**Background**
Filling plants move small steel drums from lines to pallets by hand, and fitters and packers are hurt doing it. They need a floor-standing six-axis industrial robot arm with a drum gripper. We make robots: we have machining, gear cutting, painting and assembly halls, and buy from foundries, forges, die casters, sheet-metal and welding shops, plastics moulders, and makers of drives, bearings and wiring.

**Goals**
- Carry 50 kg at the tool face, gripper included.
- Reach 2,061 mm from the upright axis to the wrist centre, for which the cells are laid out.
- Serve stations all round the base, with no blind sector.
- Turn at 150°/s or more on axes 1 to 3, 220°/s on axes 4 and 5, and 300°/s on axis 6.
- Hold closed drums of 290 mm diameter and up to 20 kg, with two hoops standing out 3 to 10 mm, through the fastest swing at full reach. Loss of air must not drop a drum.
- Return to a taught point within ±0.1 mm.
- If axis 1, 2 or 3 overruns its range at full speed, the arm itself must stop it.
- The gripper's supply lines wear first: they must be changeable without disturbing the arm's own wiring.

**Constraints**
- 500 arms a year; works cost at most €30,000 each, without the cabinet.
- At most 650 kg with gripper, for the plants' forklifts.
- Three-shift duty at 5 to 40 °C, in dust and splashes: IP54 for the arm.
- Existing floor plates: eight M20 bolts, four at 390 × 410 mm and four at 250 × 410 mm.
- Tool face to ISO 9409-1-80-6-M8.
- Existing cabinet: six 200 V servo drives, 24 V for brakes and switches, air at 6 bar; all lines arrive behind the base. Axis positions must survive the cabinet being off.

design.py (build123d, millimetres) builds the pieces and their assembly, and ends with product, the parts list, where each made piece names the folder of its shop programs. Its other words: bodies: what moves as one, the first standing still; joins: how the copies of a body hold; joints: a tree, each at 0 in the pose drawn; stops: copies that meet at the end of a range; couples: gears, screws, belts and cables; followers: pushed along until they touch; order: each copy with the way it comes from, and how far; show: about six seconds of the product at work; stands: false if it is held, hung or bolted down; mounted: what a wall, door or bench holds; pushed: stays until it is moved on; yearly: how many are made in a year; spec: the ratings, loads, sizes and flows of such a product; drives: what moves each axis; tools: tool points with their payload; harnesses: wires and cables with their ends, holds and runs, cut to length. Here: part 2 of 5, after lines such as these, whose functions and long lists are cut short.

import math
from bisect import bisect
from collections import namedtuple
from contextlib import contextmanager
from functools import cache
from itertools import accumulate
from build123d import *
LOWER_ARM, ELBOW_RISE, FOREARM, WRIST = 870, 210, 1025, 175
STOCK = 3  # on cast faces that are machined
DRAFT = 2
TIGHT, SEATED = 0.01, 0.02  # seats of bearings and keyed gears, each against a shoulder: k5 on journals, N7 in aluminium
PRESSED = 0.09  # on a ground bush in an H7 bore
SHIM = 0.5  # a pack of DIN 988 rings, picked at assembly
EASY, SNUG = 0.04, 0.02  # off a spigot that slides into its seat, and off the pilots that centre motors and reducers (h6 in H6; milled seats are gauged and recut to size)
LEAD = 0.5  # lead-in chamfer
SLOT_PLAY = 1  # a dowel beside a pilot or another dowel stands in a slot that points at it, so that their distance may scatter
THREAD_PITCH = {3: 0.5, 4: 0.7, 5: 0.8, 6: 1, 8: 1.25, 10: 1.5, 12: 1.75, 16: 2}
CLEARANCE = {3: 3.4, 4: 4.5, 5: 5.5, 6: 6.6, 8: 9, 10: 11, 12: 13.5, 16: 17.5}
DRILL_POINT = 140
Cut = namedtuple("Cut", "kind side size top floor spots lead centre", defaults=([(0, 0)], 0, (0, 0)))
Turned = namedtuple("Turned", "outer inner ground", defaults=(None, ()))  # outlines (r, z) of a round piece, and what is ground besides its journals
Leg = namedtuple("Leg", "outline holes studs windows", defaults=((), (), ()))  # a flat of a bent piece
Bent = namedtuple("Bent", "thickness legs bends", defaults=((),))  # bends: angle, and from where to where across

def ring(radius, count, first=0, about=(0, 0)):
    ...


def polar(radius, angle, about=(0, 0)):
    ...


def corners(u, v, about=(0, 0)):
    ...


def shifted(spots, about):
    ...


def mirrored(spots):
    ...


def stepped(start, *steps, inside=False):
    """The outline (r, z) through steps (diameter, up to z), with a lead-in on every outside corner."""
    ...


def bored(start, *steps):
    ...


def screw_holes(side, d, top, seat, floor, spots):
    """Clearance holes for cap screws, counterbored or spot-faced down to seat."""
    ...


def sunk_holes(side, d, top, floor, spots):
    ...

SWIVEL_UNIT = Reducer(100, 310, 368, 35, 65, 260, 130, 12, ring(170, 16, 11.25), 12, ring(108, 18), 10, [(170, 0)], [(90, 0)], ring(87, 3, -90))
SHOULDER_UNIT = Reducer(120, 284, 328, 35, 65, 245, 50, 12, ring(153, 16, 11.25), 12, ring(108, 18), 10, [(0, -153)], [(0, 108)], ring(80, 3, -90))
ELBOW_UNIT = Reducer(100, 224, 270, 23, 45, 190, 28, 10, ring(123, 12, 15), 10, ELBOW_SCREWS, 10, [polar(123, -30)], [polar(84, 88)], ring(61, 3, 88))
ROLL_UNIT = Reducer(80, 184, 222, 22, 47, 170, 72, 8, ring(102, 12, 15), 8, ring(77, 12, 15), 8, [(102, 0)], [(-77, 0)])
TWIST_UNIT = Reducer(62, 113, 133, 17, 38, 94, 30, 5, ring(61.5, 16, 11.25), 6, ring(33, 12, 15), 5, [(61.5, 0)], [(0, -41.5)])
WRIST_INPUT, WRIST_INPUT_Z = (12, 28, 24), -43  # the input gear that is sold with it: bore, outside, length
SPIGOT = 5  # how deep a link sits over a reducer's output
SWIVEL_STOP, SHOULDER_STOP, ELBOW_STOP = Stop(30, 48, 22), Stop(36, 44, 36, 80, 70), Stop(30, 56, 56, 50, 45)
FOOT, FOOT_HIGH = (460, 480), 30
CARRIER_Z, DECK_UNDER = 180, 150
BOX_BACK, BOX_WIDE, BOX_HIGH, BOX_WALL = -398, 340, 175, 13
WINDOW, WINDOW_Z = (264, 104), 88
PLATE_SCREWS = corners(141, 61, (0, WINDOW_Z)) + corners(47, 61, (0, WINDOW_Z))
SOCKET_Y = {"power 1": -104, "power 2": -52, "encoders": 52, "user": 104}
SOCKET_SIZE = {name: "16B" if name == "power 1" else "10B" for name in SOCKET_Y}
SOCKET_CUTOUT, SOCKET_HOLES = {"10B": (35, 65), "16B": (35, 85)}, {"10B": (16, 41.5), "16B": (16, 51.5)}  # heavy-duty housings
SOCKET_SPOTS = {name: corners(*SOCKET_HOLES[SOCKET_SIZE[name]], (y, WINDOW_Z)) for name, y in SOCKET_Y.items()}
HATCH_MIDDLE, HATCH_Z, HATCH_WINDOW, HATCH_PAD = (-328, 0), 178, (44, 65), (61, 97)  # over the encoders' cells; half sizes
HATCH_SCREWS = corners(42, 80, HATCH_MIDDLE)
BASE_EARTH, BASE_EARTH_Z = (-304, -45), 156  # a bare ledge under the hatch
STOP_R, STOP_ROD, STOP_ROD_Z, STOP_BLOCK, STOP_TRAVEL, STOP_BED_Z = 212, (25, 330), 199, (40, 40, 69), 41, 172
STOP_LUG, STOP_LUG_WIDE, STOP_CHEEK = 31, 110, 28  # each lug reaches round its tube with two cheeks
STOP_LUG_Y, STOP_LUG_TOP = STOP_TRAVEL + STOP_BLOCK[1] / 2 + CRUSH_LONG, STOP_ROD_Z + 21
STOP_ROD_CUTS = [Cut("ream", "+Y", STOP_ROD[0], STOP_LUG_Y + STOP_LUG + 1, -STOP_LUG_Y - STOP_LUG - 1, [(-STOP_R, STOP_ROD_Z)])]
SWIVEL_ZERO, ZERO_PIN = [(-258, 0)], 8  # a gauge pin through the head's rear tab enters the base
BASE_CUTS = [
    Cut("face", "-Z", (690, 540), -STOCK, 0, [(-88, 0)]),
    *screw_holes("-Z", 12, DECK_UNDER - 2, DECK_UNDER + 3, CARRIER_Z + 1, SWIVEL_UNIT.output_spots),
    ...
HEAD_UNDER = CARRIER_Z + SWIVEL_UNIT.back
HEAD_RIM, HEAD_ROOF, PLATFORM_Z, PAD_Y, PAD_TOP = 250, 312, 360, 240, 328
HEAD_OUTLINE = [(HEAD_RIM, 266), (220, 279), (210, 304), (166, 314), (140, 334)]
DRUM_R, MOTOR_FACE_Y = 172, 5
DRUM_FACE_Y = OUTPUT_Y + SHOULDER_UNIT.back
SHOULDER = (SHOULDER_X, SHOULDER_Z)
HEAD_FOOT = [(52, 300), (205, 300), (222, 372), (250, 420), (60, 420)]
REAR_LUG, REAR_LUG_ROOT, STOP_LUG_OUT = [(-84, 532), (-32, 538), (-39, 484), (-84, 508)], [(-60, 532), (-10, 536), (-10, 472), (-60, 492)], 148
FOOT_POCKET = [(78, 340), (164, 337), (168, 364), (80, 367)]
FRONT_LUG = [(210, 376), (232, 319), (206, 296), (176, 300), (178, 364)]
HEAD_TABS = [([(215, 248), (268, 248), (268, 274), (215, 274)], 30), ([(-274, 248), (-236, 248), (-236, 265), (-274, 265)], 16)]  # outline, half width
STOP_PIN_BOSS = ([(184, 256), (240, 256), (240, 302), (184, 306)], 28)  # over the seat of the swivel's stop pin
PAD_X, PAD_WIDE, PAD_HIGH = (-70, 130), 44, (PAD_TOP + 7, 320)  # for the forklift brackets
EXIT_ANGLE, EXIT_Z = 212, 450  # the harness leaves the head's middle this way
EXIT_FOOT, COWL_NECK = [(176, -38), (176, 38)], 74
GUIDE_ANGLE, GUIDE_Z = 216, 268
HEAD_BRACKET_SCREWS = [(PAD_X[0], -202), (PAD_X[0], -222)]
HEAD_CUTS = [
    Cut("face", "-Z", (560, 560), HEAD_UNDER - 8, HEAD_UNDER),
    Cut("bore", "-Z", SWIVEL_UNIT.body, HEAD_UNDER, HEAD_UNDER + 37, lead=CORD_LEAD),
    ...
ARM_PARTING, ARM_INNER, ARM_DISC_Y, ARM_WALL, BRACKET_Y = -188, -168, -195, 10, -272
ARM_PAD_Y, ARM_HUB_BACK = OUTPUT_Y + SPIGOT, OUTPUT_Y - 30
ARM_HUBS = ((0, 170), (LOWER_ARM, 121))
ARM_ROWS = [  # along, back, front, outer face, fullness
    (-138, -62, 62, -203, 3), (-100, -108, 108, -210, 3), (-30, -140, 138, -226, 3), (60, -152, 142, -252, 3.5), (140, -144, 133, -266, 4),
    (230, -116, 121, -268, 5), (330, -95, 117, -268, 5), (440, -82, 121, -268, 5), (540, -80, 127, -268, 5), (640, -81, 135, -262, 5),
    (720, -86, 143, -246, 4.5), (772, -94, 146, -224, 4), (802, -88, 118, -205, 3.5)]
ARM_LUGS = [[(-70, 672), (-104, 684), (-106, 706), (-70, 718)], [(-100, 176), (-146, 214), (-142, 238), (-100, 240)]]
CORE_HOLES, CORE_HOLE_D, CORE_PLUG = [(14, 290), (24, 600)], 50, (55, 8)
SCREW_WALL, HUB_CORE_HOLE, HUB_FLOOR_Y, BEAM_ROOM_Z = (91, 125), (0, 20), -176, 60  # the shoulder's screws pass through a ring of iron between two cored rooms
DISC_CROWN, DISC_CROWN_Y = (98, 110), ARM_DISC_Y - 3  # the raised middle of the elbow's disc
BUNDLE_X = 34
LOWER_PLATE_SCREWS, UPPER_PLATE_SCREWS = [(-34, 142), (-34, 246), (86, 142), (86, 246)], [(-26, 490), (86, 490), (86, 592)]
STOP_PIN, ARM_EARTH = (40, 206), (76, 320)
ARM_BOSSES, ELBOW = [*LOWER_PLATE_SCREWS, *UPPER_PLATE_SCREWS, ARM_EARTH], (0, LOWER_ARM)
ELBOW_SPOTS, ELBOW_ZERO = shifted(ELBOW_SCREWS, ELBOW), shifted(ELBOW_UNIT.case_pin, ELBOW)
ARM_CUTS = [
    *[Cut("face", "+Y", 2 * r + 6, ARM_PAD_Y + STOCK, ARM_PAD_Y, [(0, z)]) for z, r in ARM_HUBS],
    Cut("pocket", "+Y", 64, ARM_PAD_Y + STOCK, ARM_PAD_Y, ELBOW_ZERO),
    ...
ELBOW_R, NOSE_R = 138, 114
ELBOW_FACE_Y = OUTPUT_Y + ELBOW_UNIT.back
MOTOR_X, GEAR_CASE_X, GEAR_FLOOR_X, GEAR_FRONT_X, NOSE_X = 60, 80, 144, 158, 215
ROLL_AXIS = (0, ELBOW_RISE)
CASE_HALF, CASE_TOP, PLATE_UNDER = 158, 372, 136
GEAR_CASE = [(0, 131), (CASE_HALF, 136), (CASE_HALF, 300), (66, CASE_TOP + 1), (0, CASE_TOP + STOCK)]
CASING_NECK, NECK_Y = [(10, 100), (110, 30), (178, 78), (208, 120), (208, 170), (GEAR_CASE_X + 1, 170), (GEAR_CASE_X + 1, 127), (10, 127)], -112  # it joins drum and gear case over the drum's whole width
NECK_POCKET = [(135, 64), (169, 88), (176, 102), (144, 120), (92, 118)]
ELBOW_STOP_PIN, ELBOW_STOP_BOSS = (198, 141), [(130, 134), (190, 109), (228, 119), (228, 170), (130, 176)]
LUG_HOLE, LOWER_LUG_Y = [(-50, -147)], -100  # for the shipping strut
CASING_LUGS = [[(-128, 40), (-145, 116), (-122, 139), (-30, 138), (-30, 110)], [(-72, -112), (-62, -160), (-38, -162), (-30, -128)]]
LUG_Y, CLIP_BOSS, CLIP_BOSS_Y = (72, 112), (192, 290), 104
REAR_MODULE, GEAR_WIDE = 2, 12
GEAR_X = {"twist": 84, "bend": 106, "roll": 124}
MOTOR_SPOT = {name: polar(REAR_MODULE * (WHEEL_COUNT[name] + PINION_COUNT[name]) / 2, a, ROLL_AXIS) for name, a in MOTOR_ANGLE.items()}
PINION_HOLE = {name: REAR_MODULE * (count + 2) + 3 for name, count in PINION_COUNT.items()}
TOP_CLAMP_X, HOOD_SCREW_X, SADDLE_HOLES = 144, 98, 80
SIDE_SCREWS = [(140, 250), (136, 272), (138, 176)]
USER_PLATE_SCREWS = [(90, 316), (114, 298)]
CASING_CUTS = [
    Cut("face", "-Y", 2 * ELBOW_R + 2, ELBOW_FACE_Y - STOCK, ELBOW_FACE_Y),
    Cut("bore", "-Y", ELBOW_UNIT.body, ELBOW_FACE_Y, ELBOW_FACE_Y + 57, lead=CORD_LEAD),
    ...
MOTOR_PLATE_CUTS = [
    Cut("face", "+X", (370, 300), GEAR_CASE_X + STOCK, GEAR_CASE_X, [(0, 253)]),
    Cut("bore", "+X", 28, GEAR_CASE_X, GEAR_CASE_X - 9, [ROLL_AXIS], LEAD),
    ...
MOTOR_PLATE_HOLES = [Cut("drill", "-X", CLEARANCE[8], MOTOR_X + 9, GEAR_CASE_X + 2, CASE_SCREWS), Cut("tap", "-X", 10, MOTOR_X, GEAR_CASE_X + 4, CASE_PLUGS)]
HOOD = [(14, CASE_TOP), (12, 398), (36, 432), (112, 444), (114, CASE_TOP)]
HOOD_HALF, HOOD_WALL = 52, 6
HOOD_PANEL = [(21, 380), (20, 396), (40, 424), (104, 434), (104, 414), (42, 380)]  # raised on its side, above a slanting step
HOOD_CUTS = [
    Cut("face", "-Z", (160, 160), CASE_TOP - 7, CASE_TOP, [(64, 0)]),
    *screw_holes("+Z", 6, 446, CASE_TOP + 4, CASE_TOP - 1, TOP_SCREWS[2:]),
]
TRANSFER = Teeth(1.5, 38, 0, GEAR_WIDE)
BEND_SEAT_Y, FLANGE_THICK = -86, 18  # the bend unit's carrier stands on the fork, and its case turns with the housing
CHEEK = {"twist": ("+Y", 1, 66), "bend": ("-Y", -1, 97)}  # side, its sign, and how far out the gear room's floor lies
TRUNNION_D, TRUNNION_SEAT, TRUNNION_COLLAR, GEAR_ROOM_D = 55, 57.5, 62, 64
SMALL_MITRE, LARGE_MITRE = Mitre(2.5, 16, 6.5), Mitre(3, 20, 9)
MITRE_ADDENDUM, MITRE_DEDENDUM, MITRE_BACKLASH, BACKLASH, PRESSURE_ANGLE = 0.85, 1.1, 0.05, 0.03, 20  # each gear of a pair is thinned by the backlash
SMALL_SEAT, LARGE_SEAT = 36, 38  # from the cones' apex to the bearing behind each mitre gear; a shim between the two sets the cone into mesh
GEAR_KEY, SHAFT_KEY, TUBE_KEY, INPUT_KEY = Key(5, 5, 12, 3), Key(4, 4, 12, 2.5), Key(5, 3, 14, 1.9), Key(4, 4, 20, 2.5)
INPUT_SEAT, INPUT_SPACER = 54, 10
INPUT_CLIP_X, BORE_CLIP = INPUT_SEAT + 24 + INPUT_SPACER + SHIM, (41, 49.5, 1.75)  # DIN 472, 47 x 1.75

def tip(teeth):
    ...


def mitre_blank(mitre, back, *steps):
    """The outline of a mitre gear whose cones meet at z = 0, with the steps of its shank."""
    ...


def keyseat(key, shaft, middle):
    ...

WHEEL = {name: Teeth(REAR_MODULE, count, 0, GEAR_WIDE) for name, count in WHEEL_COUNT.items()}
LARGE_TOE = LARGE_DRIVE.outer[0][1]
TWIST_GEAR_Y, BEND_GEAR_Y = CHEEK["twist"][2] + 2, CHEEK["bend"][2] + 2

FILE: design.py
SMALL_CROSS = Turned(mitre_blank(SMALL_MITRE, 23, (30, SMALL_SEAT - SHIM), (25 + TIGHT, SMALL_SEAT + 13), (21, TWIST_GEAR_Y), (15 + TIGHT, TWIST_GEAR_Y + 21)))
SMALL_CROSS_CUTS = [keyseat(GEAR_KEY, 15, TWIST_GEAR_Y + 7)]
LARGE_CROSS = Turned(mitre_blank(LARGE_MITRE, 35, (46, LARGE_SEAT - SHIM), (40 + TIGHT, LARGE_SEAT + 16), (24, BEND_GEAR_Y), (15 + TIGHT, BEND_GEAR_Y + 21)))
LARGE_CROSS_CUTS = [keyseat(GEAR_KEY, 15, BEND_GEAR_Y + 7), Cut("pocket", "-Z", 40, LARGE_TOE, 25)]
# Each reducer's input gear is keyed, and drawn against a shoulder by an end disc and a screw
TWIST_INPUT_X, BEND_INPUT_Z = WRIST - FLANGE_THICK + WRIST_INPUT_Z, WRIST_INPUT_Z - BEND_SEAT_Y - BEND_GEAR_Y
TWIST_INPUT_END, BEND_INPUT_END = TWIST_INPUT_X + WRIST_INPUT[2] - 0.5, BEND_INPUT_Z + 0.5
TWIST_INPUT = Turned(mitre_blank(SMALL_MITRE, 23, (30, INPUT_SEAT - SHIM), (25 + TIGHT, INPUT_CLIP_X), (20, TWIST_INPUT_X), (WRIST_INPUT[0] + TIGHT, TWIST_INPUT_END)))
TWIST_INPUT_CUTS = [keyseat(INPUT_KEY, WRIST_INPUT[0], TWIST_INPUT_X + 12), Cut("tap", "+Z", 4, TWIST_INPUT_END, TWIST_INPUT_END - 10)]
BEARING_SPACER = Turned(stepped(0, (31, INPUT_SPACER)), bored(0, (25.2, INPUT_SPACER)))
TRANSFER_GEAR = Turned(stepped(0, (tip(TRANSFER), GEAR_WIDE), (22, GEAR_WIDE + 2)), bored(0, (15, GEAR_WIDE + 2)))
IDLER_STEPS = ((15 + TIGHT, -2), (19, 0), (tip(TRANSFER), GEAR_WIDE), (19, GEAR_WIDE + 2), (15 + TIGHT, GEAR_WIDE + 9))
IDLER = Turned(stepped(-9, *IDLER_STEPS))
BEND_INPUT = Turned(stepped(BEND_INPUT_END, (WRIST_INPUT[0] + TIGHT, BEND_INPUT_Z + WRIST_INPUT[2]), *IDLER_STEPS))
BEND_INPUT_CUTS = [keyseat(INPUT_KEY, WRIST_INPUT[0], BEND_INPUT_Z + 12), Cut("tap", "-Z", 4, BEND_INPUT_END, BEND_INPUT_END + 10)]
TRUNNION = Turned(stepped(-34, (TRUNNION_D + TIGHT, -14), (TRUNNION_SEAT + PRESSED, -4), (TRUNNION_COLLAR, 0)), bored(-34, (44, SMALL_SEAT - CHEEK["twist"][2]), (47, -17), (49, 0)), (TRUNNION_SEAT + PRESSED,))
PILOT_BUSH = Turned(stepped(-15.5, (TRUNNION_D - SNUG, -10.5), (TRUNNION_SEAT + PRESSED, -4), (TRUNNION_COLLAR, 0)), bored(-15.5, (29, -9), (32, 0)), (TRUNNION_D - SNUG, TRUNNION_SEAT + PRESSED))
FLANGE_D, FLANGE_SCREWS, FLANGE_DOWEL, FLANGE_RECESS = 100, ring(40, 6), [(0, 40)], 6  # ISO 9409-1-80-6-M8
FLANGE_BACK, FLANGE_PLUG = -FLANGE_THICK - 4, 16  # the wrist's grease leaves through the middle
TOOL_FLANGE = Turned(stepped(FLANGE_BACK, (FLANGE_D - EASY, 0)), bored(FLANGE_BACK, (TWIST_UNIT.output, -FLANGE_THICK), (FLANGE_PLUG - THREAD_PITCH[FLANGE_PLUG], -FLANGE_RECESS), (50, 0)))
TOOL_FLANGE_CUTS = [*screw_holes("+Z", 6, 0, -8, -FLANGE_THICK - 1, TWIST_UNIT.output_spots), Cut("tap", "+Z", 8, 0, -12, FLANGE_SCREWS), Cut("ream", "+Z", 8, 0, -9, FLANGE_DOWEL),
                    Cut("tap", "+Z", FLANGE_PLUG, -FLANGE_RECESS, FLANGE_BACK), Cut("slot", "-Z", TWIST_UNIT.pin, -FLANGE_THICK, 6 - FLANGE_THICK, TWIST_UNIT.output_pin)]
BEARINGS = {"6001": (12, 28, 8), "6902": (15, 28, 7), "6002": (15, 32, 9), "6804": (20, 32, 7), "6005": (25, 47, 12), "6806": (30, 42, 7), "6008": (40, 68, 15), "6811": (55, 72, 9)}

# ---------------------------------------------------------------- Gripper: x out of the tool flange, the jaws slide along y
# The pads close between two hoops of a drum of 290 mm and up to 20 kg, which hangs on them. The hoops stand out 3 to 10; the fingers stay 12 off the drum's wall.
# The vees meet it after 10 of the 25 mm of closing travel
ADAPTER, ADAPTER_BACK, ADAPTER_FRONT, ADAPTER_CLIP = (160, 120), -4, 16, (6, 10)
BEAM_LONG, BEAM_FRONT, BEAM_TOP, BEAM_UNDER = 380, 96, -32, -52
BEAM_SCREWS = mirrored([(41, -42), (69, -42)])
RAIL, RAIL_X, RAIL_Y, RAIL_Z = (20, 160, 21), 72, 110, BEAM_UNDER + 2  # roller guide, size 20; it lies in a groove of the beam
RAIL_ROOM = 0.5  # in front of the rail, which is screwed down against the groove's rear wall; wall and screws hold 420 N m, and the grip asks 310
RAIL_SCREWS = [(RAIL_X, 30 * k) for k in range(-2, 3)]
CARRIAGE, CARRIAGE_Y, CARRIAGE_SCREWS = (63, 106, 30), 112, corners(26.5, 20, (RAIL_X, 0))  # long, flanged
CARRIAGE_PINS, CARRIAGE_PIN, CARRIAGE_PIN_SEAT = corners(24, 31, (RAIL_X, 0)), (8, 24), 8  # two dowels, across the corners, carry the grip's 310 N m with 4 kN each
CYLINDER, CYLINDER_X, ROD_X, ROD_Z, ROD_D, PISTON_D = (76, 160, 84), 58, 66, 6, 16, 40
CYLINDER_SCREWS = [(29, y) for y in (-55, 0, 55)]
JAW_OPEN, JAW_SHUT, JAW_HELD = 25, 25, 13
POST_X, POST_THICK, JAW_THICK, FINGER_Z, JAW_Y, JAW_WIDE = 105, 30, 20, -215, 180, 64
POST = [(JAW_Y - 32, FINGER_Z - 10), (JAW_Y + 32, FINGER_Z - 10), (JAW_Y + 32, -76), (174, 22), (116, 22), (116, -10), (JAW_Y - 32, -58)]
SLIDE_TOP, SLIDE_THICK = RAIL_Z - CARRIAGE[2], 20
# Two M10 draw each post against its slide, and two dowels outside them carry the 140 N m with which the grip turns it
SLIDE_SCREWS, POST_PINS = ([(JAW_Y + way * y, SLIDE_TOP - SLIDE_THICK / 2) for way in (1, -1)] for y in (9, 22))
POST_PIN, POST_PIN_SEAT = (8, 24), 12
ROD_SCREWS = [(128, ROD_Z), (150, ROD_Z)]
FINGER_SCREWS = [(JAW_Y + y, FINGER_Z) for y in (-20, 0, 20)]
RIB_END_SCREW = [(JAW_Y, FINGER_Z + JAW_THICK)]
FINGER_START, FINGER_END, PAD_LONG, PAD_THICK, RIB_LONG = POST_X + POST_THICK, 735, 240, 28, 165
FINGER = [(FINGER_START, JAW_WIDE / 2), (300, JAW_WIDE / 2), (440, 13), (FINGER_END, 13)]
RIB_SCREWS, PAD_SCREWS = [(x, 0) for x in (200, 250)], [(x, 0) for x in (-95, 0, 95)]
PAD_MIDDLE = FINGER_END - PAD_LONG / 2
# The vee centres the drum. Even without friction it holds 660 N along the fingers, and the swivel at full speed and reach pulls with 560
VEE_ANGLE, VEE_FLOOR, VEE_DEEP = 30, (37, -24), 28
JAW_PAD = mirrored([(PAD_LONG / 2, 13), (PAD_LONG / 2, VEE_FLOOR[1] - VEE_DEEP), polar(VEE_DEEP / math.sin(math.radians(VEE_ANGLE)), -VEE_ANGLE, VEE_FLOOR), VEE_FLOOR])
ADAPTER_CUTS = [
    Cut("bore", "-X", FLANGE_D, ADAPTER_BACK, 0, lead=LEAD),
    Cut("slot", "-X", 8, 0, 9, FLANGE_DOWEL),
    *screw_holes("+X", 8, ADAPTER_FRONT, 7, -1, FLANGE_SCREWS),
    Cut("tap", "+X", 10, ADAPTER_FRONT, ADAPTER_BACK - 4, BEAM_SCREWS),
    Cut("tap", "-Y", 6, -ADAPTER[0] / 2, 14 - ADAPTER[0] / 2, [ADAPTER_CLIP]),
]
BEAM_CUTS = [
    Cut("drill", "+X", CLEARANCE[10], BEAM_FRONT, ADAPTER_FRONT - 1, BEAM_SCREWS),
    Cut("tap", "+Z", 6, BEAM_TOP, BEAM_TOP - 14, CYLINDER_SCREWS),
    Cut("groove", "-Z", (RAIL[0] + RAIL_ROOM, BEAM_LONG + 40), BEAM_UNDER, RAIL_Z, [(RAIL_X + RAIL_ROOM / 2, 0)]),
    Cut("tap", "-Z", 5, RAIL_Z, RAIL_Z + 11, [(x, y + way * RAIL_Y) for way in (-1, 1) for x, y in RAIL_SCREWS]),
]
SLIDE_PINS, SLIDE_POST_PINS = shifted(CARRIAGE_PINS[::2], (0, CARRIAGE_Y)), [(y, 0) for y, z in POST_PINS]
POST_PIN_FLOOR = POST_X - (POST_PIN[1] - POST_PIN_SEAT) - 1
SLIDE_CUTS = [
    Cut("drill", "+Z", CLEARANCE[6], SLIDE_THICK / 2, -SLIDE_THICK / 2 - 1, [(x, CARRIAGE_Y + y) for x, y in CARRIAGE_SCREWS]),
    Cut("ream", "+Z", CARRIAGE_PIN[0], SLIDE_THICK / 2, -SLIDE_THICK / 2 - 1, SLIDE_PINS[:1]),
    Cut("slot", "+Z", CARRIAGE_PIN[0], SLIDE_THICK / 2, -SLIDE_THICK / 2 - 1, SLIDE_PINS[1:], centre=SLIDE_PINS[0]),
    Cut("ream", "+X", POST_PIN[0], POST_X, POST_PIN_FLOOR, SLIDE_POST_PINS[:1]),
    Cut("slot", "+X", POST_PIN[0], POST_X, POST_PIN_FLOOR, SLIDE_POST_PINS[1:], centre=SLIDE_POST_PINS[0]),
    Cut("tap", "+X", 10, POST_X, POST_X - 23, [(y, 0) for y, z in SLIDE_SCREWS]),
]
POST_CUTS = [
    Cut("drill", "+X", CLEARANCE[8], POST_THICK / 2, -POST_THICK / 2 - 1, ROD_SCREWS + FINGER_SCREWS + RIB_END_SCREW),
    Cut("drill", "+X", CLEARANCE[10], POST_THICK / 2, -POST_THICK / 2 - 1, SLIDE_SCREWS),
    Cut("ream", "+X", POST_PIN[0], POST_THICK / 2, -POST_THICK / 2 - 1, POST_PINS),
]
FINGER_CUTS = [
    Cut("drill", "+Z", CLEARANCE[8], JAW_THICK / 2, -JAW_THICK / 2 - 1, RIB_SCREWS),
    Cut("tap", "-Z", 6, -JAW_THICK / 2, 4, [(PAD_MIDDLE + x, y) for x, y in PAD_SCREWS]),
    Cut("tap", "-X", 8, FINGER_START, FINGER_START + 18, [(y - JAW_Y, 0) for y, z in FINGER_SCREWS]),
]
RIB_CUTS = [Cut("tap", "-Z", 8, 0, JAW_THICK + 3, RIB_SCREWS), Cut("tap", "-X", 8, FINGER_START, FINGER_START + 18, [(0, JAW_THICK / 2)])]
PAD_SEAT, LIMITER_D, LIMITER_HOLE = 10 - PAD_THICK / 2, 10, 10.2
WASHER = (6.4, 12, 1.6)  # ISO 7089, M6
JAW_PAD_CUTS = [Cut("spot", "-Z", WASHER[1] + 1, -PAD_THICK / 2, PAD_SEAT, PAD_SCREWS), Cut("drill", "-Z", LIMITER_HOLE, PAD_SEAT, PAD_THICK / 2 + 1, PAD_SCREWS)]

# ---------------------------------------------------------------- Harness fittings
TRUNK_D, BUNDLE_D = 27, 20  # the wires alone, before and after the head's motors branch off
SLEEVE_D, SLEEVE_LONG, SADDLE_THICK, SADDLE_WIDE = 56, 60, 2.5, 32
SADDLE_SQUEEZE, STUD_LONG = 1.5, 16
SHEET, HEAVY, CORNER_R = 4, 6, 5  # the brackets that stand far out are heavy enough to be leant on
BEND_R = {SHEET: 4, HEAVY: 8}
BUNDLE_Y = BRACKET_Y - SHEET - SLEEVE_D / 2
LOWER_CLAMP_Z, UPPER_CLAMP_Z = 170, 432
HEAD_CLAMP, HEAD_CLAMP_ANGLE = (-90, 395), 20


def saddle_holes(middle, angle):
    return [polar(way * SADDLE_HOLES / 2, angle + 90, middle) for way in (-1, 1)]


def strip(long, v0, v1):
    return [(0, v0), (long, v0), (long, v1), (0, v1)]


def clear(d, spots):
    return [(u, v, CLEARANCE[d]) for u, v in spots]


LOWER_PLATE = Bent(SHEET, [Leg([(-57, 80), (120, 80), (120, 270), (-57, 270)], clear(6, LOWER_PLATE_SCREWS), saddle_holes((BUNDLE_X, LOWER_CLAMP_Z), 90)),
                           Leg(strip(50, 80, 270))], [(-72, 80, 270)])
UPPER_PLATE = Bent(SHEET, [Leg([(-45, 405), (120, 405), (120, 626), (40, 630), (-44, 604), (-12, 540), (-52, 534)], clear(6, UPPER_PLATE_SCREWS), saddle_holes((BUNDLE_X, UPPER_CLAMP_Z), 90)),
                           Leg([(0, 405), (52, 405), (52, 520), (30, 540), (62, 556), (62, 626), (0, 626)])], [(-76, 405, 626)])
HEAD_BRACKET_OUT, HEAD_SADDLE = -BUNDLE_Y + SLEEVE_D / 2 - BEND_R[HEAVY], (HEAD_CLAMP[1] - PAD_TOP - HEAVY - BEND_R[HEAVY], HEAD_CLAMP[0])
BRACKET_EAR, EAR_HOLES = [(10, -134), (10, -176), (36, -176), (36, -134)], [(23, -162), (23, -143)]  # for a cable tie; it stands higher, clear of the bend
HEAD_BRACKET = Bent(HEAVY, [Leg([(190, -88), (240, -88), (300, -134), (HEAD_BRACKET_OUT, -134), (HEAD_BRACKET_OUT, -52), (190, -52)], clear(6, [(-y, x) for x, y in HEAD_BRACKET_SCREWS])),
                            Leg([(0, -134), *BRACKET_EAR, (60, -134), (103, -118), (103, -84), (76, -46), (14, -52), (0, -52)], clear(6, EAR_HOLES), studs=saddle_holes(HEAD_SADDLE, 90 - HEAD_CLAMP_ANGLE))],
                    [(90, -134, -52)])
EXIT_BEND_R, EXIT_CLAMP_R, EXIT_RISE = 193, 224, EXIT_Z - SLEEVE_D / 2 - PLATFORM_Z - 4 * SHEET
EXIT_BRACKET = Bent(SHEET, [Leg([(168, -46), (184, -46), (190, -24), (EXIT_BEND_R, -24), (EXIT_BEND_R, 24), (190, 24), (184, 46), (168, 46)], clear(6, EXIT_FOOT)), Leg(strip(EXIT_RISE, -24, 24)),
                            Leg([(0, -24), (2, -24), (6, -50), (38, -50), (38, 50), (6, 50), (2, 24), (0, 24)], studs=saddle_holes((EXIT_CLAMP_R - EXIT_BEND_R - 3 * SHEET, 0), 0))],
                    [(90, -24, 24), (-90, -24, 24)])
GUIDE_OUT = 334
LOOP_GUIDE = Bent(HEAVY, [Leg([(225, -19), (GUIDE_OUT, -19), (GUIDE_OUT, 19), (225, 19)], clear(6, [(234, -10), (234, 10)])), Leg(strip(106, -19, 19))], [(90, -19, 19)])
OUTRIGGER_AT, OUTRIGGER_TURN, OUTRIGGER_BEND = (180, 164), -30, 76  # where its first bend starts, how that bend lies, and how far it is bent


def outrigger(spots, origin=OUTRIGGER_AT):
    """Spots (x, z) of the casing, across and along the outrigger's bends."""
    return [polar(math.dist(s, origin), math.degrees(math.atan2(s[1] - origin[1], s[0] - origin[0])) - OUTRIGGER_TURN) for s in spots]


OUTRIGGER_CLAMP, OUTRIGGER_CLAMP_ANGLE = (50, 2), 72
OUTRIGGER_OUT = 168  # between its bends: with the elbow on its stop, sleeve and saddle pass outside the lower arm's upper plate
OUTRIGGER_KNEE = ELBOW_STOP.out - 8  # its web runs straight beside the stop pin, and then slants over the pin's head
OUTRIGGER_CUTS = sunk_holes("+Z", 6, HEAVY, -1, outrigger(SIDE_SCREWS))  # the lower arm sweeps past these heads
OUTRIGGER = Bent(HEAVY, [Leg([(-16, 16), (0, 16), (0, 60), (-16, 60), *outrigger([(166, 278), (165, 350), (112, 352), (126, 162)])], clear(6, outrigger(SIDE_SCREWS))),
                         Leg([(0, 16), (OUTRIGGER_KNEE, 16), (OUTRIGGER_OUT - 16, -54), (OUTRIGGER_OUT, -54), (OUTRIGGER_OUT, -8), (OUTRIGGER_OUT - 12, -8), (OUTRIGGER_KNEE + 12, 60), (0, 60)]),
                         Leg([(0, -54), (18, -54), (86, -88), (98, -12), (72, 100), (34, 78), (2, 34), (2, 8), (8, -8), (0, -8)], studs=saddle_holes(OUTRIGGER_CLAMP, OUTRIGGER_CLAMP_ANGLE))],
                 [(OUTRIGGER_BEND, 16, 60), (-OUTRIGGER_BEND, -54, -8)])
GUARD = Bent(HEAVY, [Leg([(-52, 120), (56, 120), (56, 160), (-52, 160)], clear(6, saddle_holes((0, TOP_CLAMP_X), 90))),
                     Leg([(0, 120), (40, 120), (40, 180), (46, 180), (46, 250), (40, 250), (-2, 312), (-42, 284), (8, 218), (8, 160), (0, 160)]), Leg(strip(86, 180, 250))],
             [(90, 120, 160), (90, 180, 250)])
USER_SOCKET, USER_PORTS = (128, 366), [(104, 386), (152, 346)]
USER_PLATE = Bent(SHEET, [Leg([(76, 316), (116, 284), (172, 346), (104, 404), (76, 372)], [*clear(6, USER_PLATE_SCREWS), (*USER_SOCKET, 16.2), *[(*p, 14.2) for p in USER_PORTS]])])
AIR_PORTS, TRAY_SCREWS = [(-13, 122), (13, 122)], [(0, 72), (0, 92)]
CONNECTOR_PLATE = Bent(SHEET, [Leg(corners(150, 70, (0, WINDOW_Z)), [*clear(6, PLATE_SCREWS + TRAY_SCREWS), *[(*p, 14.2) for p in AIR_PORTS]],
                                   windows=[(y, WINDOW_Z, *SOCKET_CUTOUT[SOCKET_SIZE[name]]) for name, y in SOCKET_Y.items()])])
HATCH = Bent(SHEET, [Leg(corners(HATCH_PAD[0] - 3, HATCH_PAD[1] - 3, HATCH_MIDDLE), clear(6, HATCH_SCREWS))])
SOCKET_SCREWS = [s for spots in SOCKET_SPOTS.values() for s in spots]
CONNECTOR_PLATE_CUTS = [Cut("tap", "+Z", 4, SHEET, -2, SOCKET_SCREWS)]
TRAY_Z, TRAY_LONG, TRAY_CLAMP, EARTH_SPOTS = 40, 262, 244, [(-136, 20), (-136, -20)]
BOARD, BOARD_THICK, BOARD_MIDDLE, STANDOFF = (96, 54), 1.6, 62, 8
CELL_X, CELL_Y, HOLDER_PEGS = 16, 10, [(-2.75, -6), (-49.25, 6)]  # holders for two AA cells, from their plus terminals
BOARD_SCREWS = corners(BOARD[0] / 2 - 4, BOARD[1] / 2 - 4)
TRAY = Bent(SHEET, [Leg([(-TRAY_LONG, -50), (-200, -50), (-130, -30), (-12, -30), (-8, -22), (0, -22), (0, 22), (-8, 22), (-12, 30), (-130, 30), (-200, 50), (-TRAY_LONG, 50)],
                        studs=saddle_holes((-TRAY_CLAMP, 0), 0) + EARTH_SPOTS),
                    Leg(strip(56, -22, 22), studs=[(z - TRAY_Z - 2 * SHEET, y) for y, z in TRAY_SCREWS])], [(90, -22, 22)])
TRAY_CUTS = [Cut("tap", "-Z", 3, 0, SHEET + 2, [(x - BOARD_MIDDLE, y) for x, y in BOARD_SCREWS])]
COWL_ROWS, COWL_WALL = [(-45, 41, 48, 2), (14, 41, 56, 2.1), (36, 41, 79, 2.7), (64, 42, 112, 3.5), (100, 42, 133, 4), (130, 40, 136, 4), (166, 39, 134, 4)], 3  # along, half width, height, fullness
COWL_SECTIONS = [(x, -half, half, 10, high, (full, 3), 28) for x, half, high, full in COWL_ROWS]
CUFF_END, CUFF_CLIP, EXIT_SLEEVE = 190, 9, 100
NECK_D, CUFF_D, CUFF_SPOT = COWL_NECK - 0.6, SLEEVE_D + 2 * COWL_WALL, (0, EXIT_Z - PLATFORM_Z)


# ---------------------------------------------------------------- Lofted bodies
def section(x, y0, y1, z0, z1, n, mid, slope, side):
    """The outline across X at x: y0 to y1 wide at height mid, z0 to z1 high. n: 2 an ellipse, 3 full, 6 nearly square; (above, below) if they differ. Both halves lean in from mid by slope, the draft."""
    y, half, edges = (y0 + y1) / 2, (y1 - y0) / 2, []
    for high, power in zip((z1 - mid, z0 - mid), n if isinstance(n, tuple) else (n, n)):
        if abs(high) < 1e-6:
            edges.append(Edge.make_line((x, y1, mid), (x, y0, mid)))
            continue
        lean = min(slope * abs(high), 0.6 * half)
        turns = [k * math.pi / 400 for k in range(401)]
        rise = [abs(math.sin(t)) ** (2 / power) if 0 < k < 400 else 0 for k, t in enumerate(turns)]
        fine = [Vector(x, y + (half - lean * r) * math.copysign(abs(math.cos(t)) ** (2 / power), math.cos(t)), mid + high * r) for t, r in zip(turns, rise)]
        run = [0, *accumulate((b - a).length for a, b in zip(fine, fine[1:]))]
        spots = [(bisect(run, s := run[-1] * k / 12) - 1, s) for k in range(1, 12)]
        points = [fine[0], *(fine[i] + (fine[i + 1] - fine[i]) * ((s - run[i]) / (run[i + 1] - run[i])) for i, s in spots), fine[-1]]
        ways = [Vector(0, -lean, way * high).normalized() * (run[-1] / 12) for way in (1, -1)]
        edges.append(Edge.make_spline(points, ways, parameters=list(range(13)), scale=False))
    return Wire([edges[side < 0], Edge.make_line((x, y0, mid), (x, y1, mid))] if side else edges)


def rounded(s, depth, how):
    """Rows that close the end s over depth: a "dome", a barrel about "y" or "z" (which narrows at its tip, for draft), or "flat" with an edge of that radius."""
    x, y0, y1, z0, z1, n, mid = s
    y, out = (y0 + y1) / 2, []
    for f in (0.12, 0.2, 0.3, 0.4, 0.5, 0.6, 0.7, 0.8, 0.87, 0.93, 0.97, 0.99, 1):
        fy, fz = {"dome": (f, f), "y": (1, f), "z": (f, 1 - (1 - f) ** 4 * 1.3), "flat": (1, 1)}[how]
        edge = abs(depth) * (1 - f) * (how == "flat")
        out.append((x + depth * (1 - math.sqrt(1 - f * f)), y + (y0 - y) * fy + edge, y + (y1 - y) * fy - edge, mid + (z0 - mid) * fz + edge, mid + (z1 - mid) * fz - edge, n, mid))
    return out


def even(rows):
    """Rows at even steps, on curves that pass through the given ones and never overshoot them: a loft through uneven sections bulges."""
    flat = [(*r[:5], *(r[5] if isinstance(r[5], tuple) else (r[5], r[5])), r[6]) for r in rows]
    steps = [math.hypot(b[0] - a[0], max(abs(v - u) for u, v in zip(a[1:5], b[1:5]))) for a, b in zip(flat, flat[1:])]
    rates = [[(v - u) / h for u, v in zip(a, b)] for a, b, h in zip(flat, flat[1:], steps)]
    slopes = [rates[0], *([2 * p * q / (p + q) if p * q > 0 else 0 for p, q in zip(a, b)] for a, b in zip(rates, rates[1:])), rates[-1]]
    out, count = [], min(max(round(sum(steps) / 15), 20), 40)
    for i in range(count):
        s, k = i * sum(steps) / (count - 1), 0
        while k < len(steps) - 1 and s > steps[k]:
            s, k = s - steps[k], k + 1
        t, h = s / steps[k], steps[k]
        r = [(1 + 2 * t) * (1 - t) ** 2 * a + t * (1 - t) ** 2 * h * p + t * t * (3 - 2 * t) * b + t * t * (t - 1) * h * q for a, b, p, q in zip(flat[k], flat[k + 1], slopes[k], slopes[k + 1])]
        out.append((*r[:5], (r[5], r[6]), r[7]))
    return out


def laid(rows, wall, start, end, past):
    rows = [(*r[:5], r[5] if len(r) > 5 else 2.5, r[6] if len(r) > 6 else (r[3] + r[4]) / 2) for r in rows]
    if wall:
        slope = lambda k, i: (rows[min(k + 1, len(rows) - 1)][i] - rows[max(k - 1, 0)][i]) / (rows[min(k + 1, len(rows) - 1)][0] - rows[max(k - 1, 0)][0])
        rows = [(r[0], *(r[i] + wall * math.hypot(1, slope(k, i)) * (1 if i % 2 else -1) for i in range(1, 5)), *r[5:]) for k, r in enumerate(rows)]
    for way, how in ((1, start), (-1, end)):
        first, rest = (rows[0], rows[1:]) if way > 0 else (rows[-1], rows[-2::-1])
        first = (first[0] + way * (wall if how else -past * bool(wall)), *first[1:])
        rows = ((rounded(first, way * max(how[0] - wall, 1), how[1]) if how else [first]) + rest)[::way]
    return even(rows)


def body(rows, wall=0.0, start=None, end=None, side=0, past=1.0, draft=1.5, at=Plane.XY):
    """A smooth solid along X through rows (x, y0, y1, z0, z1, n, mid); n and mid may be left off; mid = z0 (a flat bottom) is for solid bodies with square or dome ends only.
    start, end: (depth, "dome", "y", "z" or "flat") closes that end inside the first or last x, round or with an edge radius, and the next row lies further in than depth; None cuts it square and leaves it open.
    With wall: the room inside, which runs past an open end. side: 1 or -1 gives only what lies above or below mid; a room then reaches 1 past it, so that a half shell is the one less the other. at: where X, Y and Z lie."""
    rows = [(*r[:6], r[6] - side * bool(wall)) for r in laid(rows, wall, start, end, past)]
    near = [(rows[max(k - 1, 0)], rows[min(k + 1, len(rows) - 1)]) for k in range(len(rows))]
    steep = [min(math.hypot(1, max(abs(b[1] - a[1]), abs(b[2] - a[2])) / (b[0] - a[0])), 4) for a, b in near]
    return Solid.make_loft([at * section(*r, math.tan(math.radians(draft)) * s, side) for r, s in zip(rows, steep)])


# ---------------------------------------------------------------- Features that many pieces share
def facing(side, level, spot=(0, 0)):
    """The place at a spot and level whose z looks out toward side."""
    way, (u, v) = (1 if side[0] == "+" else -1), spot
    origin, x, z = {"X": ((level, u, v), (0, 1, 0), (way, 0, 0)), "Y": ((u, level, v), (1, 0, 0), (0, way, 0)), "Z": ((u, v, level), (1, 0, 0), (0, 0, way))}[side[1]]
    return Location(Plane(origin, x, z))


def spun(outline, radius=0):
    """A solid of revolution about z from a closed outline (r, z), its corners off the axis rounded."""
    with BuildPart() as solid:
        with BuildSketch(Plane.XZ) as profile:
            add(Face(Wire.make_polygon(outline)))
            if radius:
                fillet([v for v in profile.vertices() if v.X > 0.01], radius)
        revolve(axis=Axis.Z)
    return solid.part


def solid_of(outline, radius=0):
    return spun([(0, outline[0][1]), *outline, (0, outline[-1][1])], radius)


def turned(piece):
    return spun(piece.outer + piece.inner[::-1]) if piece.inner else solid_of(piece.outer)


def shape_of(outline, radius=0):
    with BuildSketch() as flat:
        add(Face(Wire.make_polygon(outline)))
        if radius:
            fillet(flat.vertices(), radius)
    face = flat.sketch.face()
    return face if face.normal_at().Z > 0 else -face


def drafted(plane, face, high, edge=0, draft=DRAFT):
    """A face drawn up from a plane with draft, its far edge rounded."""
    with BuildPart() as boss:
        extrude(plane * face, high, taper=draft)
        if edge:
            fillet(boss.faces().sort_by(Axis(plane.origin, plane.z_dir))[-1 if high > 0 else 0].edges(), edge)
    return boss.part


def cutter(cut):
    """What one feature takes away, from z = 0 down."""
    deep, size = abs(cut.top - cut.floor), cut.size
    point = lambda d, z: [(d / 2, -z), (0, -z - d / 2 / math.tan(math.radians(DRILL_POINT / 2)))]
    if cut.kind in ("back", "recess", "spigot", "gland"):
        lead = [(size[0] / 2, -cut.lead)] if cut.lead else []
        return spun([(size[0] / 2 - cut.lead, 0), (size[1] / 2, 0), (size[1] / 2, -deep), (size[0] / 2, -deep), *lead])
    if isinstance(size, tuple):
        with BuildPart() as prism:
            with BuildSketch():
                if cut.kind in ("keyseat", "wall", "groove"):
                    SlotOverall(size[1], size[0], rotation=90)
                else:
                    RectangleRounded(*size, 10)
            extrude(amount=-deep)
        return prism.part
    if cut.kind == "tap":
        core = size - THREAD_PITCH[size]
        return spun([(0, 0), (size / 2, 0), (size / 2, -deep), (core / 2, -deep), *point(core, deep + 2 * THREAD_PITCH[size])])
    if cut.kind == "ream":
        return spun([(0, 0), (size / 2, 0), (size / 2, -deep), (size / 2 - 0.1, -deep), *point(size - 0.2, deep + 1)])
    if cut.kind == "slot":
        x, y, _ = (facing(cut.side, 0, *cut.spots).inverse() * facing(cut.side, 0, cut.centre)).position
        with BuildPart() as slot:
            with BuildSketch():
                SlotCenterToCenter(SLOT_PLAY, size, rotation=math.degrees(math.atan2(y, x)))
            extrude(amount=-deep)
            add(spun([(0, 0), (size / 2 - 0.1, 0), *point(size - 0.2, deep + 1)]))
        return slot.part
    if cut.kind == "drill":
        return spun([(0, 0), (size / 2, 0), *point(size, deep)])
    if cut.kind == "sink":
        return spun([(0, 0), (size / 2, 0), (0, -size / 2)])
    return solid_of([(size / 2 + cut.lead, 0), *([(size / 2, -cut.lead)] if cut.lead else []), (size / 2, -deep)])


def machine(cuts):
    """Cuts the features from the piece that is being built."""
    for side in dict.fromkeys(cut.side for cut in cuts):
        add([facing(side, cut.top, spot) * tool for cut in cuts if cut.side == side for tool in [cutter(cut)] for spot in cut.spots], mode=Mode.SUBTRACT)


def half_gap(module, count, radius, backlash):
    """Half the angle between two involute teeth at a radius."""
    pitch, angle = module * count / 2, math.radians(PRESSURE_ANGLE)
    there = math.acos(min(1, pitch * math.cos(angle) / radius))
    return math.pi / 2 / count + backlash / 2 / pitch - (math.tan(angle) - angle) + (math.tan(there) - there)


def gap_face(flank):
    """The gap between two teeth, about the x axis, from one flank."""
    other = [(x, -y) for x, y in flank]
    beyond = (flank[-1][0] + flank[-1][1] / 2, 0)
    with BuildSketch() as gap:
        with BuildLine():
            ThreePointArc(*flank[1:])
            ThreePointArc(*other[1:])
            Polyline(flank[1], flank[0], other[0], other[1])
            Polyline(flank[-1], beyond, other[-1])
        make_face()
    return gap.sketch.face()


def flank_radii(module, count, dedendum, addendum):
    pitch = module * count / 2
    root, top = pitch - dedendum * module, pitch + addendum * module + 0.2
    start = max(pitch * math.cos(math.radians(PRESSURE_ANGLE)), root + 0.2 * module)
    return [root, start, start + 0.4 * (top - start), top]


def spur_teeth(teeth):
    flank = [polar(r, math.degrees(half_gap(teeth.module, teeth.count, r, BACKLASH))) for r in flank_radii(teeth.module, teeth.count, 1.25, 1)]
    gap = Solid.extrude(Pos(0, 0, teeth.start) * gap_face(flank), (0, 0, teeth.end - teeth.start))
    add([Rot(0, 0, 360 * (k + 0.5) / teeth.count) * gap for k in range(teeth.count)], mode=Mode.SUBTRACT)


def mitre_flank(mitre):
    """One flank of a mitre gear's gap where it crosses z = 1; it grows in proportion to z."""
    count, flank = mitre.count * math.sqrt(2), []
    for radius in flank_radii(mitre.module, count, MITRE_DEDENDUM, MITRE_ADDENDUM):
        r = radius / math.sqrt(2)
        flank.append(polar(r / (mitre.module * mitre.count - r), math.degrees(half_gap(mitre.module, count, radius, MITRE_BACKLASH)) * math.sqrt(2)))
    return flank


def mitre_teeth(mitre):
    levels = [f * mitre.module * mitre.count / 2 for f in (0.6, 1.15)]
    gap = Solid.make_loft([Pos(0, 0, z) * gap_face([(x * z, y * z) for x, y in mitre_flank(mitre)]).outer_wire() for z in levels], ruled=True)
    add([Rot(0, 0, 360 * (k + 0.5) / mitre.count) * gap for k in range(mitre.count)], mode=Mode.SUBTRACT)


def keyway_top(key, bore):
    return bore / 2 + key.height - key.sunk + 0.3

def keyway(key, bore, start, end):
    with Locations((0, 0, start)):
        Box(keyway_top(key, bore), key.width, end - start, align=(Align.MIN, Align.CENTER, Align.MIN), mode=Mode.SUBTRACT)


def leg_face(piece, k):
    """One flat of a bent piece, with its free corners rounded and its holes cut."""
    leg = piece.legs[k]
    joined = [(0, v) for v in piece.bends[k - 1][1:]] if k else []
    joined += [(max(u for u, v in leg.outline), v) for v in piece.bends[k][1:]] if k < len(piece.bends) else []
    with BuildSketch() as flat:
        add(shape_of(leg.outline))
        fillet([v for v in flat.vertices() if all(math.dist((v.X, v.Y), j) > 9 for j in joined)], CORNER_R)
        for u, v, d in [*leg.holes, *[(*spot, 6) for spot in leg.studs]]:
            with Locations((u, v)):
                Circle(d / 2, mode=Mode.SUBTRACT)
        for u, v, wide, high in leg.windows:
            with Locations((u, v)):
                RectangleRounded(wide, high, 2, mode=Mode.SUBTRACT)
    return flat.sketch.face()


def bend_centre(thickness, angle):
    return thickness + BEND_R[thickness] if angle > 0 else -BEND_R[thickness]


def leg_places(piece):
    places = [Location()]
    for leg, (angle, *_) in zip(piece.legs, piece.bends):
        pivot = bend_centre(piece.thickness, angle)
        places.append(places[-1] * Pos(max(u for u, v in leg.outline), 0, pivot) * Rot(0, -angle, 0) * Pos(0, 0, -pivot))
    return places


def folded(piece, cuts=()):
    t, places = piece.thickness, leg_places(piece)
    with BuildPart() as sheet:
        for k, (leg, place) in enumerate(zip(piece.legs, places)):
            extrude(place * leg_face(piece, k), t, dir=Plane(place).z_dir)
            if k < len(piece.bends):
                (angle, v0, v1), end = piece.bends[k], max(u for u, v in leg.outline)
                edge = Face(Wire.make_polygon([(end, v0, 0), (end, v1, 0), (end, v1, t), (end, v0, t)]))
                add(place * Solid.revolve(edge, abs(angle), Axis((end, 0, bend_centre(t, angle)), (0, -angle, 0))))
        machine(cuts)
    return sheet.part


def machined(blank, cuts, room=None):
    with BuildPart() as piece:
        add(blank)
        if room:
            add(room, mode=Mode.SUBTRACT)
        machine(cuts)
    return piece.part


ALONG_X, ALONG_Y = facing("+X", 0), facing("+Y", 0)


# ---------------------------------------------------------------- Castings
@cache
def base_room():
    with BuildPart() as room:
        add(solid_of([(162, -STOCK - 12), (138, DECK_UNDER), (37, DECK_UNDER), (35, CARRIER_Z + 28)], 6))
        with BuildSketch(Plane.YZ.offset(BOX_BACK + 20)):
            with Locations((0, WINDOW_Z)):
                RectangleRounded(BOX_WIDE - 2 * BOX_WALL - 6, BOX_HIGH - 2 * BOX_WALL, 14)
        extrude(amount=190)
        add(block(about(STOP_LUG_WIDE, -STOP_R), about(BOX_WIDE), (WINDOW_Z + WINDOW[1] / 2, BOX_HIGH)), mode=Mode.SUBTRACT)  # a thick roof under the stop's lugs
        with BuildSketch(Plane.YZ.offset(BOX_BACK - 12)):
            with Locations((0, WINDOW_Z)):
                RectangleRounded(*WINDOW, 10)
        extrude(amount=370)
        add(drafted(Plane.XY.offset(BOX_HIGH), shape_of(corners(26, 25, (BASE_EARTH[0] + 10, BASE_EARTH[1] - 10)), 10), BASE_EARTH_Z - 18 - BOX_HIGH), mode=Mode.SUBTRACT)
        add(drafted(Plane.XY.offset(BASE_EARTH_Z + STOCK), shape_of(corners(*HATCH_WINDOW, HATCH_MIDDLE), 15), 42))
    return room.part


@cache
def base_body():
    floor = Plane.XY.offset(-STOCK)
    with BuildPart() as base:
        add(drafted(floor, shape_of(corners(FOOT[0] / 2, FOOT[1] / 2), 40), FOOT_HIGH + STOCK, 5, 3))
        add(solid_of([(180, -STOCK), (152, CARRIER_Z + SPIGOT + STOCK)]))
        fillet(base.edges().filter_by(GeomType.CIRCLE).filter_by(lambda e: abs(e.arc_center.Z - FOOT_HIGH) < 0.1 and e.radius > 100), 12)
        add(drafted(floor, shape_of([(BOX_BACK - 5.5, -BOX_WIDE / 2), (-150, -BOX_WIDE / 2), (-20, -152), (-20, 152), (-150, BOX_WIDE / 2), (BOX_BACK - 5.5, BOX_WIDE / 2)], 20), BOX_HIGH + STOCK, 10, 1.1))
        roof = Plane.XY.offset(BOX_HIGH - 4)
        for half, middle in ((HATCH_PAD, HATCH_MIDDLE), ((26, 13), SWIVEL_ZERO[0])):
            add(drafted(roof, shape_of(corners(*half, middle), 10), HATCH_Z + STOCK - BOX_HIGH + 4, draft=5))
        for way in (1, -1):
            lug = corners(STOP_LUG_WIDE / 2, (STOP_LUG + STOP_CHEEK) / 2, (-STOP_R, way * (STOP_LUG_Y + (STOP_LUG - STOP_CHEEK) / 2)))
            add(drafted(Plane.XY.offset(BOX_HIGH - 12), shape_of(lug, 10), STOP_LUG_TOP - BOX_HIGH + 12, 3, 1.5))
        for angle, half in ((-90, 27), (0, 38), (90, 27)):
            add(Rot(0, 0, angle) * Solid.make_loft([(Pos(x, 0, z) * shape_of(corners(u, v), 5)).outer_wire() for x, z, u, v in ((148 + half, 24, half, 12), (148, 160, 9, 8))]))
    return base.part


@cache
def make_base():
    return machined(base_body(), BASE_CUTS + STOP_ROD_CUTS, base_room())


@cache
def head_room():
    """The room of the swivel reducer and its centre gear."""
    wide = SWIVEL_UNIT.body / 2 - 4
    under_platform = [(-60, 30), (-44, 70), (-50, 142), (-136, 136), (-166, 70), (-166, -70), (-122, -118), (-60, -60)]
    with BuildPart() as room:
        add(solid_of([(wide, HEAD_UNDER - 20), (wide - 1, HEAD_UNDER + 56), (132, HEAD_ROOF), (35, HEAD_ROOF), (33, PLATFORM_Z + 18)], 5))
        add(drafted(Plane.XY.offset(HEAD_UNDER + 48), shape_of(under_platform, 18), 38, 5))
        add(solid_of([(COWL_NECK / 2 + 1, PLATFORM_Z), (COWL_NECK / 2 + 1, PLATFORM_Z + 24)]))  # the seat of the harness boot
    return room.part


def head_groove():
    """It hollows the skirt from below, but for bridges at the stop pin and under the loop guide."""
    with BuildPart() as groove:
        add(spun([(192, HEAD_UNDER - 20), (234, HEAD_UNDER - 20), (232, 257), (208, 268), (202, 280), (190, 280)], 4))
        add([Rot(0, 0, angle) * block((180, 250), about(76), (HEAD_UNDER - 30, 290)) for angle in (0, GUIDE_ANGLE)], mode=Mode.SUBTRACT)
    return groove.part


@cache
def head_body():
    drum = facing("+Y", 0, SHOULDER)
    back, front = MOTOR_FACE_Y + STOCK, DRUM_FACE_Y - STOCK
    with BuildPart() as head:
        add(spun([(0, HEAD_UNDER - 16), (HEAD_RIM, HEAD_UNDER - 16), *HEAD_OUTLINE, (0, 342)], 7))
        platform = [(66, 0), (40, 62), (-30, 166), (-88, 186), (-160, 160), (-188, 90), (-194, 0), (-186, -84), (-122, -148), (-60, -110), (40, -62)]
        add(drafted(Plane.XY.offset(290), shape_of(platform, 30), PLATFORM_Z + 10 - 290))
        extrude(Plane.XZ * shape_of([(-300, HEAD_UNDER - 5.6), (300, HEAD_UNDER - 5.6), (300, PLATFORM_Z + 6), (-300, PLATFORM_Z + 6)]), 260, both=True, taper=1, mode=Mode.INTERSECT)
        add(drum * solid_of([(DRUM_R - 3, front), (DRUM_R, 1.7), (DRUM_R - 6, back)], 4))
        for outline, near, far in ((HEAD_FOOT, 84, 6), (REAR_LUG, STOP_LUG_OUT, 0), (REAR_LUG_ROOT, 92, 0), (FRONT_LUG, STOP_LUG_OUT, 0), *[(tab, half, half) for tab, half in (*HEAD_TABS, STOP_PIN_BOSS)]):
            add(drafted(Plane.XZ, shape_of(outline, 7), near, 3, 1.5))
            if far:
                add(drafted(Plane.XZ, shape_of(outline, 7), -far, 3, 1.5))
        for x in (84, 176):  # ribs under the shoulder motor
            add(Solid.make_loft([(Plane.XZ.offset(-y) * shape_of([(x - w, 272), (x + w, 272), (x + w, top), (x - w, top)], 6)).outer_wire() for y, w, top in ((0, 13, 416), (110, 9, 300))]))
        for x, top in zip(PAD_X, PAD_HIGH):
            pad = shape_of([(x - PAD_WIDE / 2 - 5, 250), (x + PAD_WIDE / 2 + 5, 250), (x + PAD_WIDE / 2 + 5, top), (x - PAD_WIDE / 2 - 5, top)], 9)
            add([drafted(Plane.XZ, pad, way * PAD_Y, 2, 1.2) for way in (1, -1)])
        add(drafted(Plane.XZ.offset(90), shape_of(FOOT_POCKET, 10), -82, 4), mode=Mode.SUBTRACT)
        bore = SHOULDER_UNIT.body / 2 - STOCK
        add(drum * solid_of([(bore, front - 8), (bore - 2, DRUM_FACE_Y + 54), (127, DRUM_FACE_Y + 54), (125, -20)], 4), mode=Mode.SUBTRACT)
    return head.part


@cache
def make_turning_head():
    return machined(head_body(), HEAD_CUTS, [head_room(), head_groove()])


ARM_PLANE = Plane((0, 0, 0), (0, 0, 1), (0, 1, 0))
ARM_SECTIONS = [(z, back, front, outer, ARM_INNER, (6, full), ARM_PARTING) for z, back, front, outer, full in ARM_ROWS]


@cache
def arm_room():
    with BuildPart() as room:
        hub = [(*row[:4], ARM_HUB_BACK + ARM_WALL, row[5], ARM_HUB_BACK - 8) for row in [(-74, -123, 122, -218, 0, (6, 3)), *ARM_SECTIONS[2:5]]]
        add(body(hub + ARM_SECTIONS[5:-1], ARM_WALL, (14, "flat"), (16, "flat"), at=ARM_PLANE))
        add([facing("+Y", 0, spot) * solid_of([(CORE_HOLE_D / 2, ARM_PARTING), (CORE_HOLE_D / 2 - 2, ARM_INNER + 40)]) for spot in CORE_HOLES])
        add(facing("+Y", 0, HUB_CORE_HOLE) * solid_of([(CORE_HOLE_D / 2, ARM_HUB_BACK - 8), (CORE_HOLE_D / 2 - 2, ARM_INNER + 40)]))
        add(facing("+Y", BRACKET_Y) * make_ring(2 * SCREW_WALL[0], 2 * SCREW_WALL[1], ARM_INNER - BRACKET_Y), mode=Mode.SUBTRACT)
        add([block(about(80, way * (SCREW_WALL[0] + 45)), (BRACKET_Y, ARM_INNER), (-100, BEAM_ROOM_Z)) for way in (1, -1)], mode=Mode.SUBTRACT)
        add(facing("+Y", 0, STOP_PIN) * solid_of([(29, ARM_PAD_Y - SHOULDER_STOP.seat - ARM_WALL), (36, ARM_INNER)]), mode=Mode.SUBTRACT)
    return room.part


@cache
def arm_body():
    parting = Plane.XZ.offset(-ARM_PARTING)
    with BuildPart() as arm:
        add(body(ARM_SECTIONS, 0, (8, "flat"), (8, "flat"), at=ARM_PLANE))
        for z, r in ARM_HUBS:
            add(facing("+Y", 0, (0, z)) * solid_of([(r - 7, ARM_DISC_Y), (r, ARM_PARTING - 2), (r - 1.5, ARM_PAD_Y + STOCK)], 5))
        add(facing("+Y", 0, ELBOW) * solid_of([(DISC_CROWN[0], DISC_CROWN_Y), (DISC_CROWN[1], ARM_DISC_Y + 2)]))
        for lug in ARM_LUGS:
            add([drafted(parting, shape_of(lug, 8), high, 4) for high in (44, -16)])
        add([facing("+Y", 0, spot) * solid_of([(12, BRACKET_Y - STOCK), (19, -232)]) for spot in ARM_BOSSES])
        add(facing("+Y", 0, STOP_PIN) * solid_of([(38, ARM_INNER - 6), (34, ARM_PAD_Y + STOCK)]))
        add(facing("+Y", 0, *ELBOW_ZERO) * solid_of([(13, ARM_DISC_Y + 1), (15, ARM_PARTING), (13, ARM_PAD_Y + STOCK - 1)]))
        add(facing("+Y", 0, (0, 6)) * solid_of([(74, HUB_FLOOR_Y), (84, ARM_PAD_Y + 16)], 8), mode=Mode.SUBTRACT)
        add(facing("+Y", 0, (0, LOWER_ARM)) * solid_of([(34, DISC_CROWN_Y + 12), (42, ARM_PAD_Y + 16)], 6), mode=Mode.SUBTRACT)
    return arm.part


@cache
def make_lower_arm():
    return machined(arm_body(), ARM_CUTS, arm_room())


def gear_case_face(near=0):
    """The gear case seen along the forearm; near is machining stock on the lower arm's side."""
    return shape_of(GEAR_CASE + [(-y - near * (y == CASE_HALF), z) for y, z in GEAR_CASE[-2:0:-1]], 22)


@cache
def casing_room():
    with BuildPart() as room:
        with BuildSketch(Plane.YZ.offset(GEAR_CASE_X - 12)):
            with Locations(ROLL_AXIS):
                Circle(tip(WHEEL["bend"]) / 2 + STOCK)
            with Locations(MOTOR_SPOT["roll"], *mirrored([MOTOR_SPOT["bend"]])):
                Circle(48.5)
            with Locations(MOTOR_SPOT["twist"]):
                Circle(34)
            add(shape_of(mirrored([(124, 230), (108, 304), (36, 332)]), 12))
        extrude(amount=GEAR_FLOOR_X - GEAR_CASE_X + 12)
        wheel, bore = tip(WHEEL["roll"]) / 2 + 4, ROLL_UNIT.body / 2 - STOCK
        add(facing("+X", 0, ROLL_AXIS) * solid_of([(wheel, GEAR_X["roll"] - 4), (wheel, NOSE_X - 32), (bore, NOSE_X - 32), (bore, NOSE_X + 26)], 2))
    return room.part


@cache
def casing_body():
    back, front = MOTOR_FACE_Y + STOCK, ELBOW_FACE_Y - STOCK
    with BuildPart() as casing:
        extrude(Plane.YZ.offset(GEAR_CASE_X - 10) * gear_case_face(STOCK), 100)
        plan = [(GEAR_CASE_X - 7, 0), (GEAR_CASE_X - 2.5, 170), (GEAR_FRONT_X - 12, 170), (GEAR_FRONT_X, 146), (GEAR_FRONT_X + 6, 0)]
        extrude(shape_of(plan + [(x, -y) for x, y in plan[-2:0:-1]]), 400, mode=Mode.INTERSECT)
        add(facing("+X", 0, ROLL_AXIS) * spun([(0, 104), (90, 108), (NOSE_R + 4, 150), (NOSE_R, NOSE_X + STOCK), (0, NOSE_X + 7)], 4))
        add(ALONG_Y * solid_of([(ELBOW_R - 2, front), (ELBOW_R, -48), (ELBOW_R + 1, 1.7), (ELBOW_R - 5, back)], 4))
        add([drafted(Plane.XZ, shape_of(CASING_NECK, 14), high, 5, 1.5) for high in (-NECK_Y, -7)])
        add(drafted(Plane.XZ.offset(2 - NECK_Y), shape_of(NECK_POCKET, 8), NECK_Y + 12, 3, 1.5), mode=Mode.SUBTRACT)
        add(drafted(Plane.XZ, shape_of(ELBOW_STOP_BOSS, 14), CASE_HALF + STOCK - 0.5, 0, 1.2))
        add(drafted(Plane.XZ.offset(LUG_Y[0]), shape_of(CASING_LUGS[0], 10), LUG_Y[1] - LUG_Y[0], 4))
        add(drafted(Plane.XZ, shape_of(CASING_LUGS[1], 10), -LOWER_LUG_Y, 4))
        add(facing("+Y", 0, CLIP_BOSS) * solid_of([(15, 40), (12, CLIP_BOSS_Y)], 2))
        bore = ELBOW_UNIT.body / 2 - STOCK
        add(ALONG_Y * solid_of([(bore, front - 8), (bore - 3, -17)], 8), mode=Mode.SUBTRACT)
    return casing.part


@cache
def make_elbow_casing():
    return machined(casing_body(), CASING_CUTS, casing_room())


@cache
def motor_plate_body():
    with BuildPart() as plate:
        add(drafted(Plane.YZ.offset(GEAR_CASE_X + STOCK), shape_of([(y, min(max(z, PLATE_UNDER), CASE_TOP - 1)) for y, z in mirrored(GEAR_CASE[1:-1])], 22), MOTOR_X - GEAR_CASE_X - 2 * STOCK, 2, 1.5))
        add([facing("+X", 0, MOTOR_SPOT[name]) * solid_of([(d / 2 - 2, MOTOR_X - 5), (d / 2 - 3.5, GEAR_CASE_X + 5)]) for name, d in PINION_HOLE.items()], mode=Mode.SUBTRACT)
    return plate.part


def make_motor_plate():
    return machined(motor_plate_body(), MOTOR_PLATE_CUTS + MOTOR_PLATE_HOLES)


def hood_room():
    """The harness comes in from the front, and leaves at the far half of the back."""
    far, floor = Plane.XZ.offset(-HOOD_HALF - 12), CASE_TOP + HOOD_WALL
    with BuildPart() as room:
        add(drafted(far, shape_of([(20, floor), (19, 396), (40, 426), (140, 441), (140, floor)], 8), 2 * HOOD_HALF + 12 - HOOD_WALL, 3, 1))
        add(drafted(far, shape_of([(-4, floor + 1), (-4, 440), (24, 440), (60, 402), (60, floor + 1)], 6), HOOD_HALF + 12, 3, 1))
    return room.part


def hood_body():
    with BuildPart() as hood:
        add(drafted(Plane.XZ.offset(-HOOD_HALF), shape_of([(x, z - 6 * (z == CASE_TOP)) for x, z in HOOD], 12), 2 * HOOD_HALF, 7, 1.5))
        add(drafted(Plane.XZ.offset(HOOD_HALF - 3), shape_of(HOOD_PANEL, 5), 6, 1.5, 5))
    return hood.part


def make_junction_hood():
    return machined(hood_body(), HOOD_CUTS, hood_room())
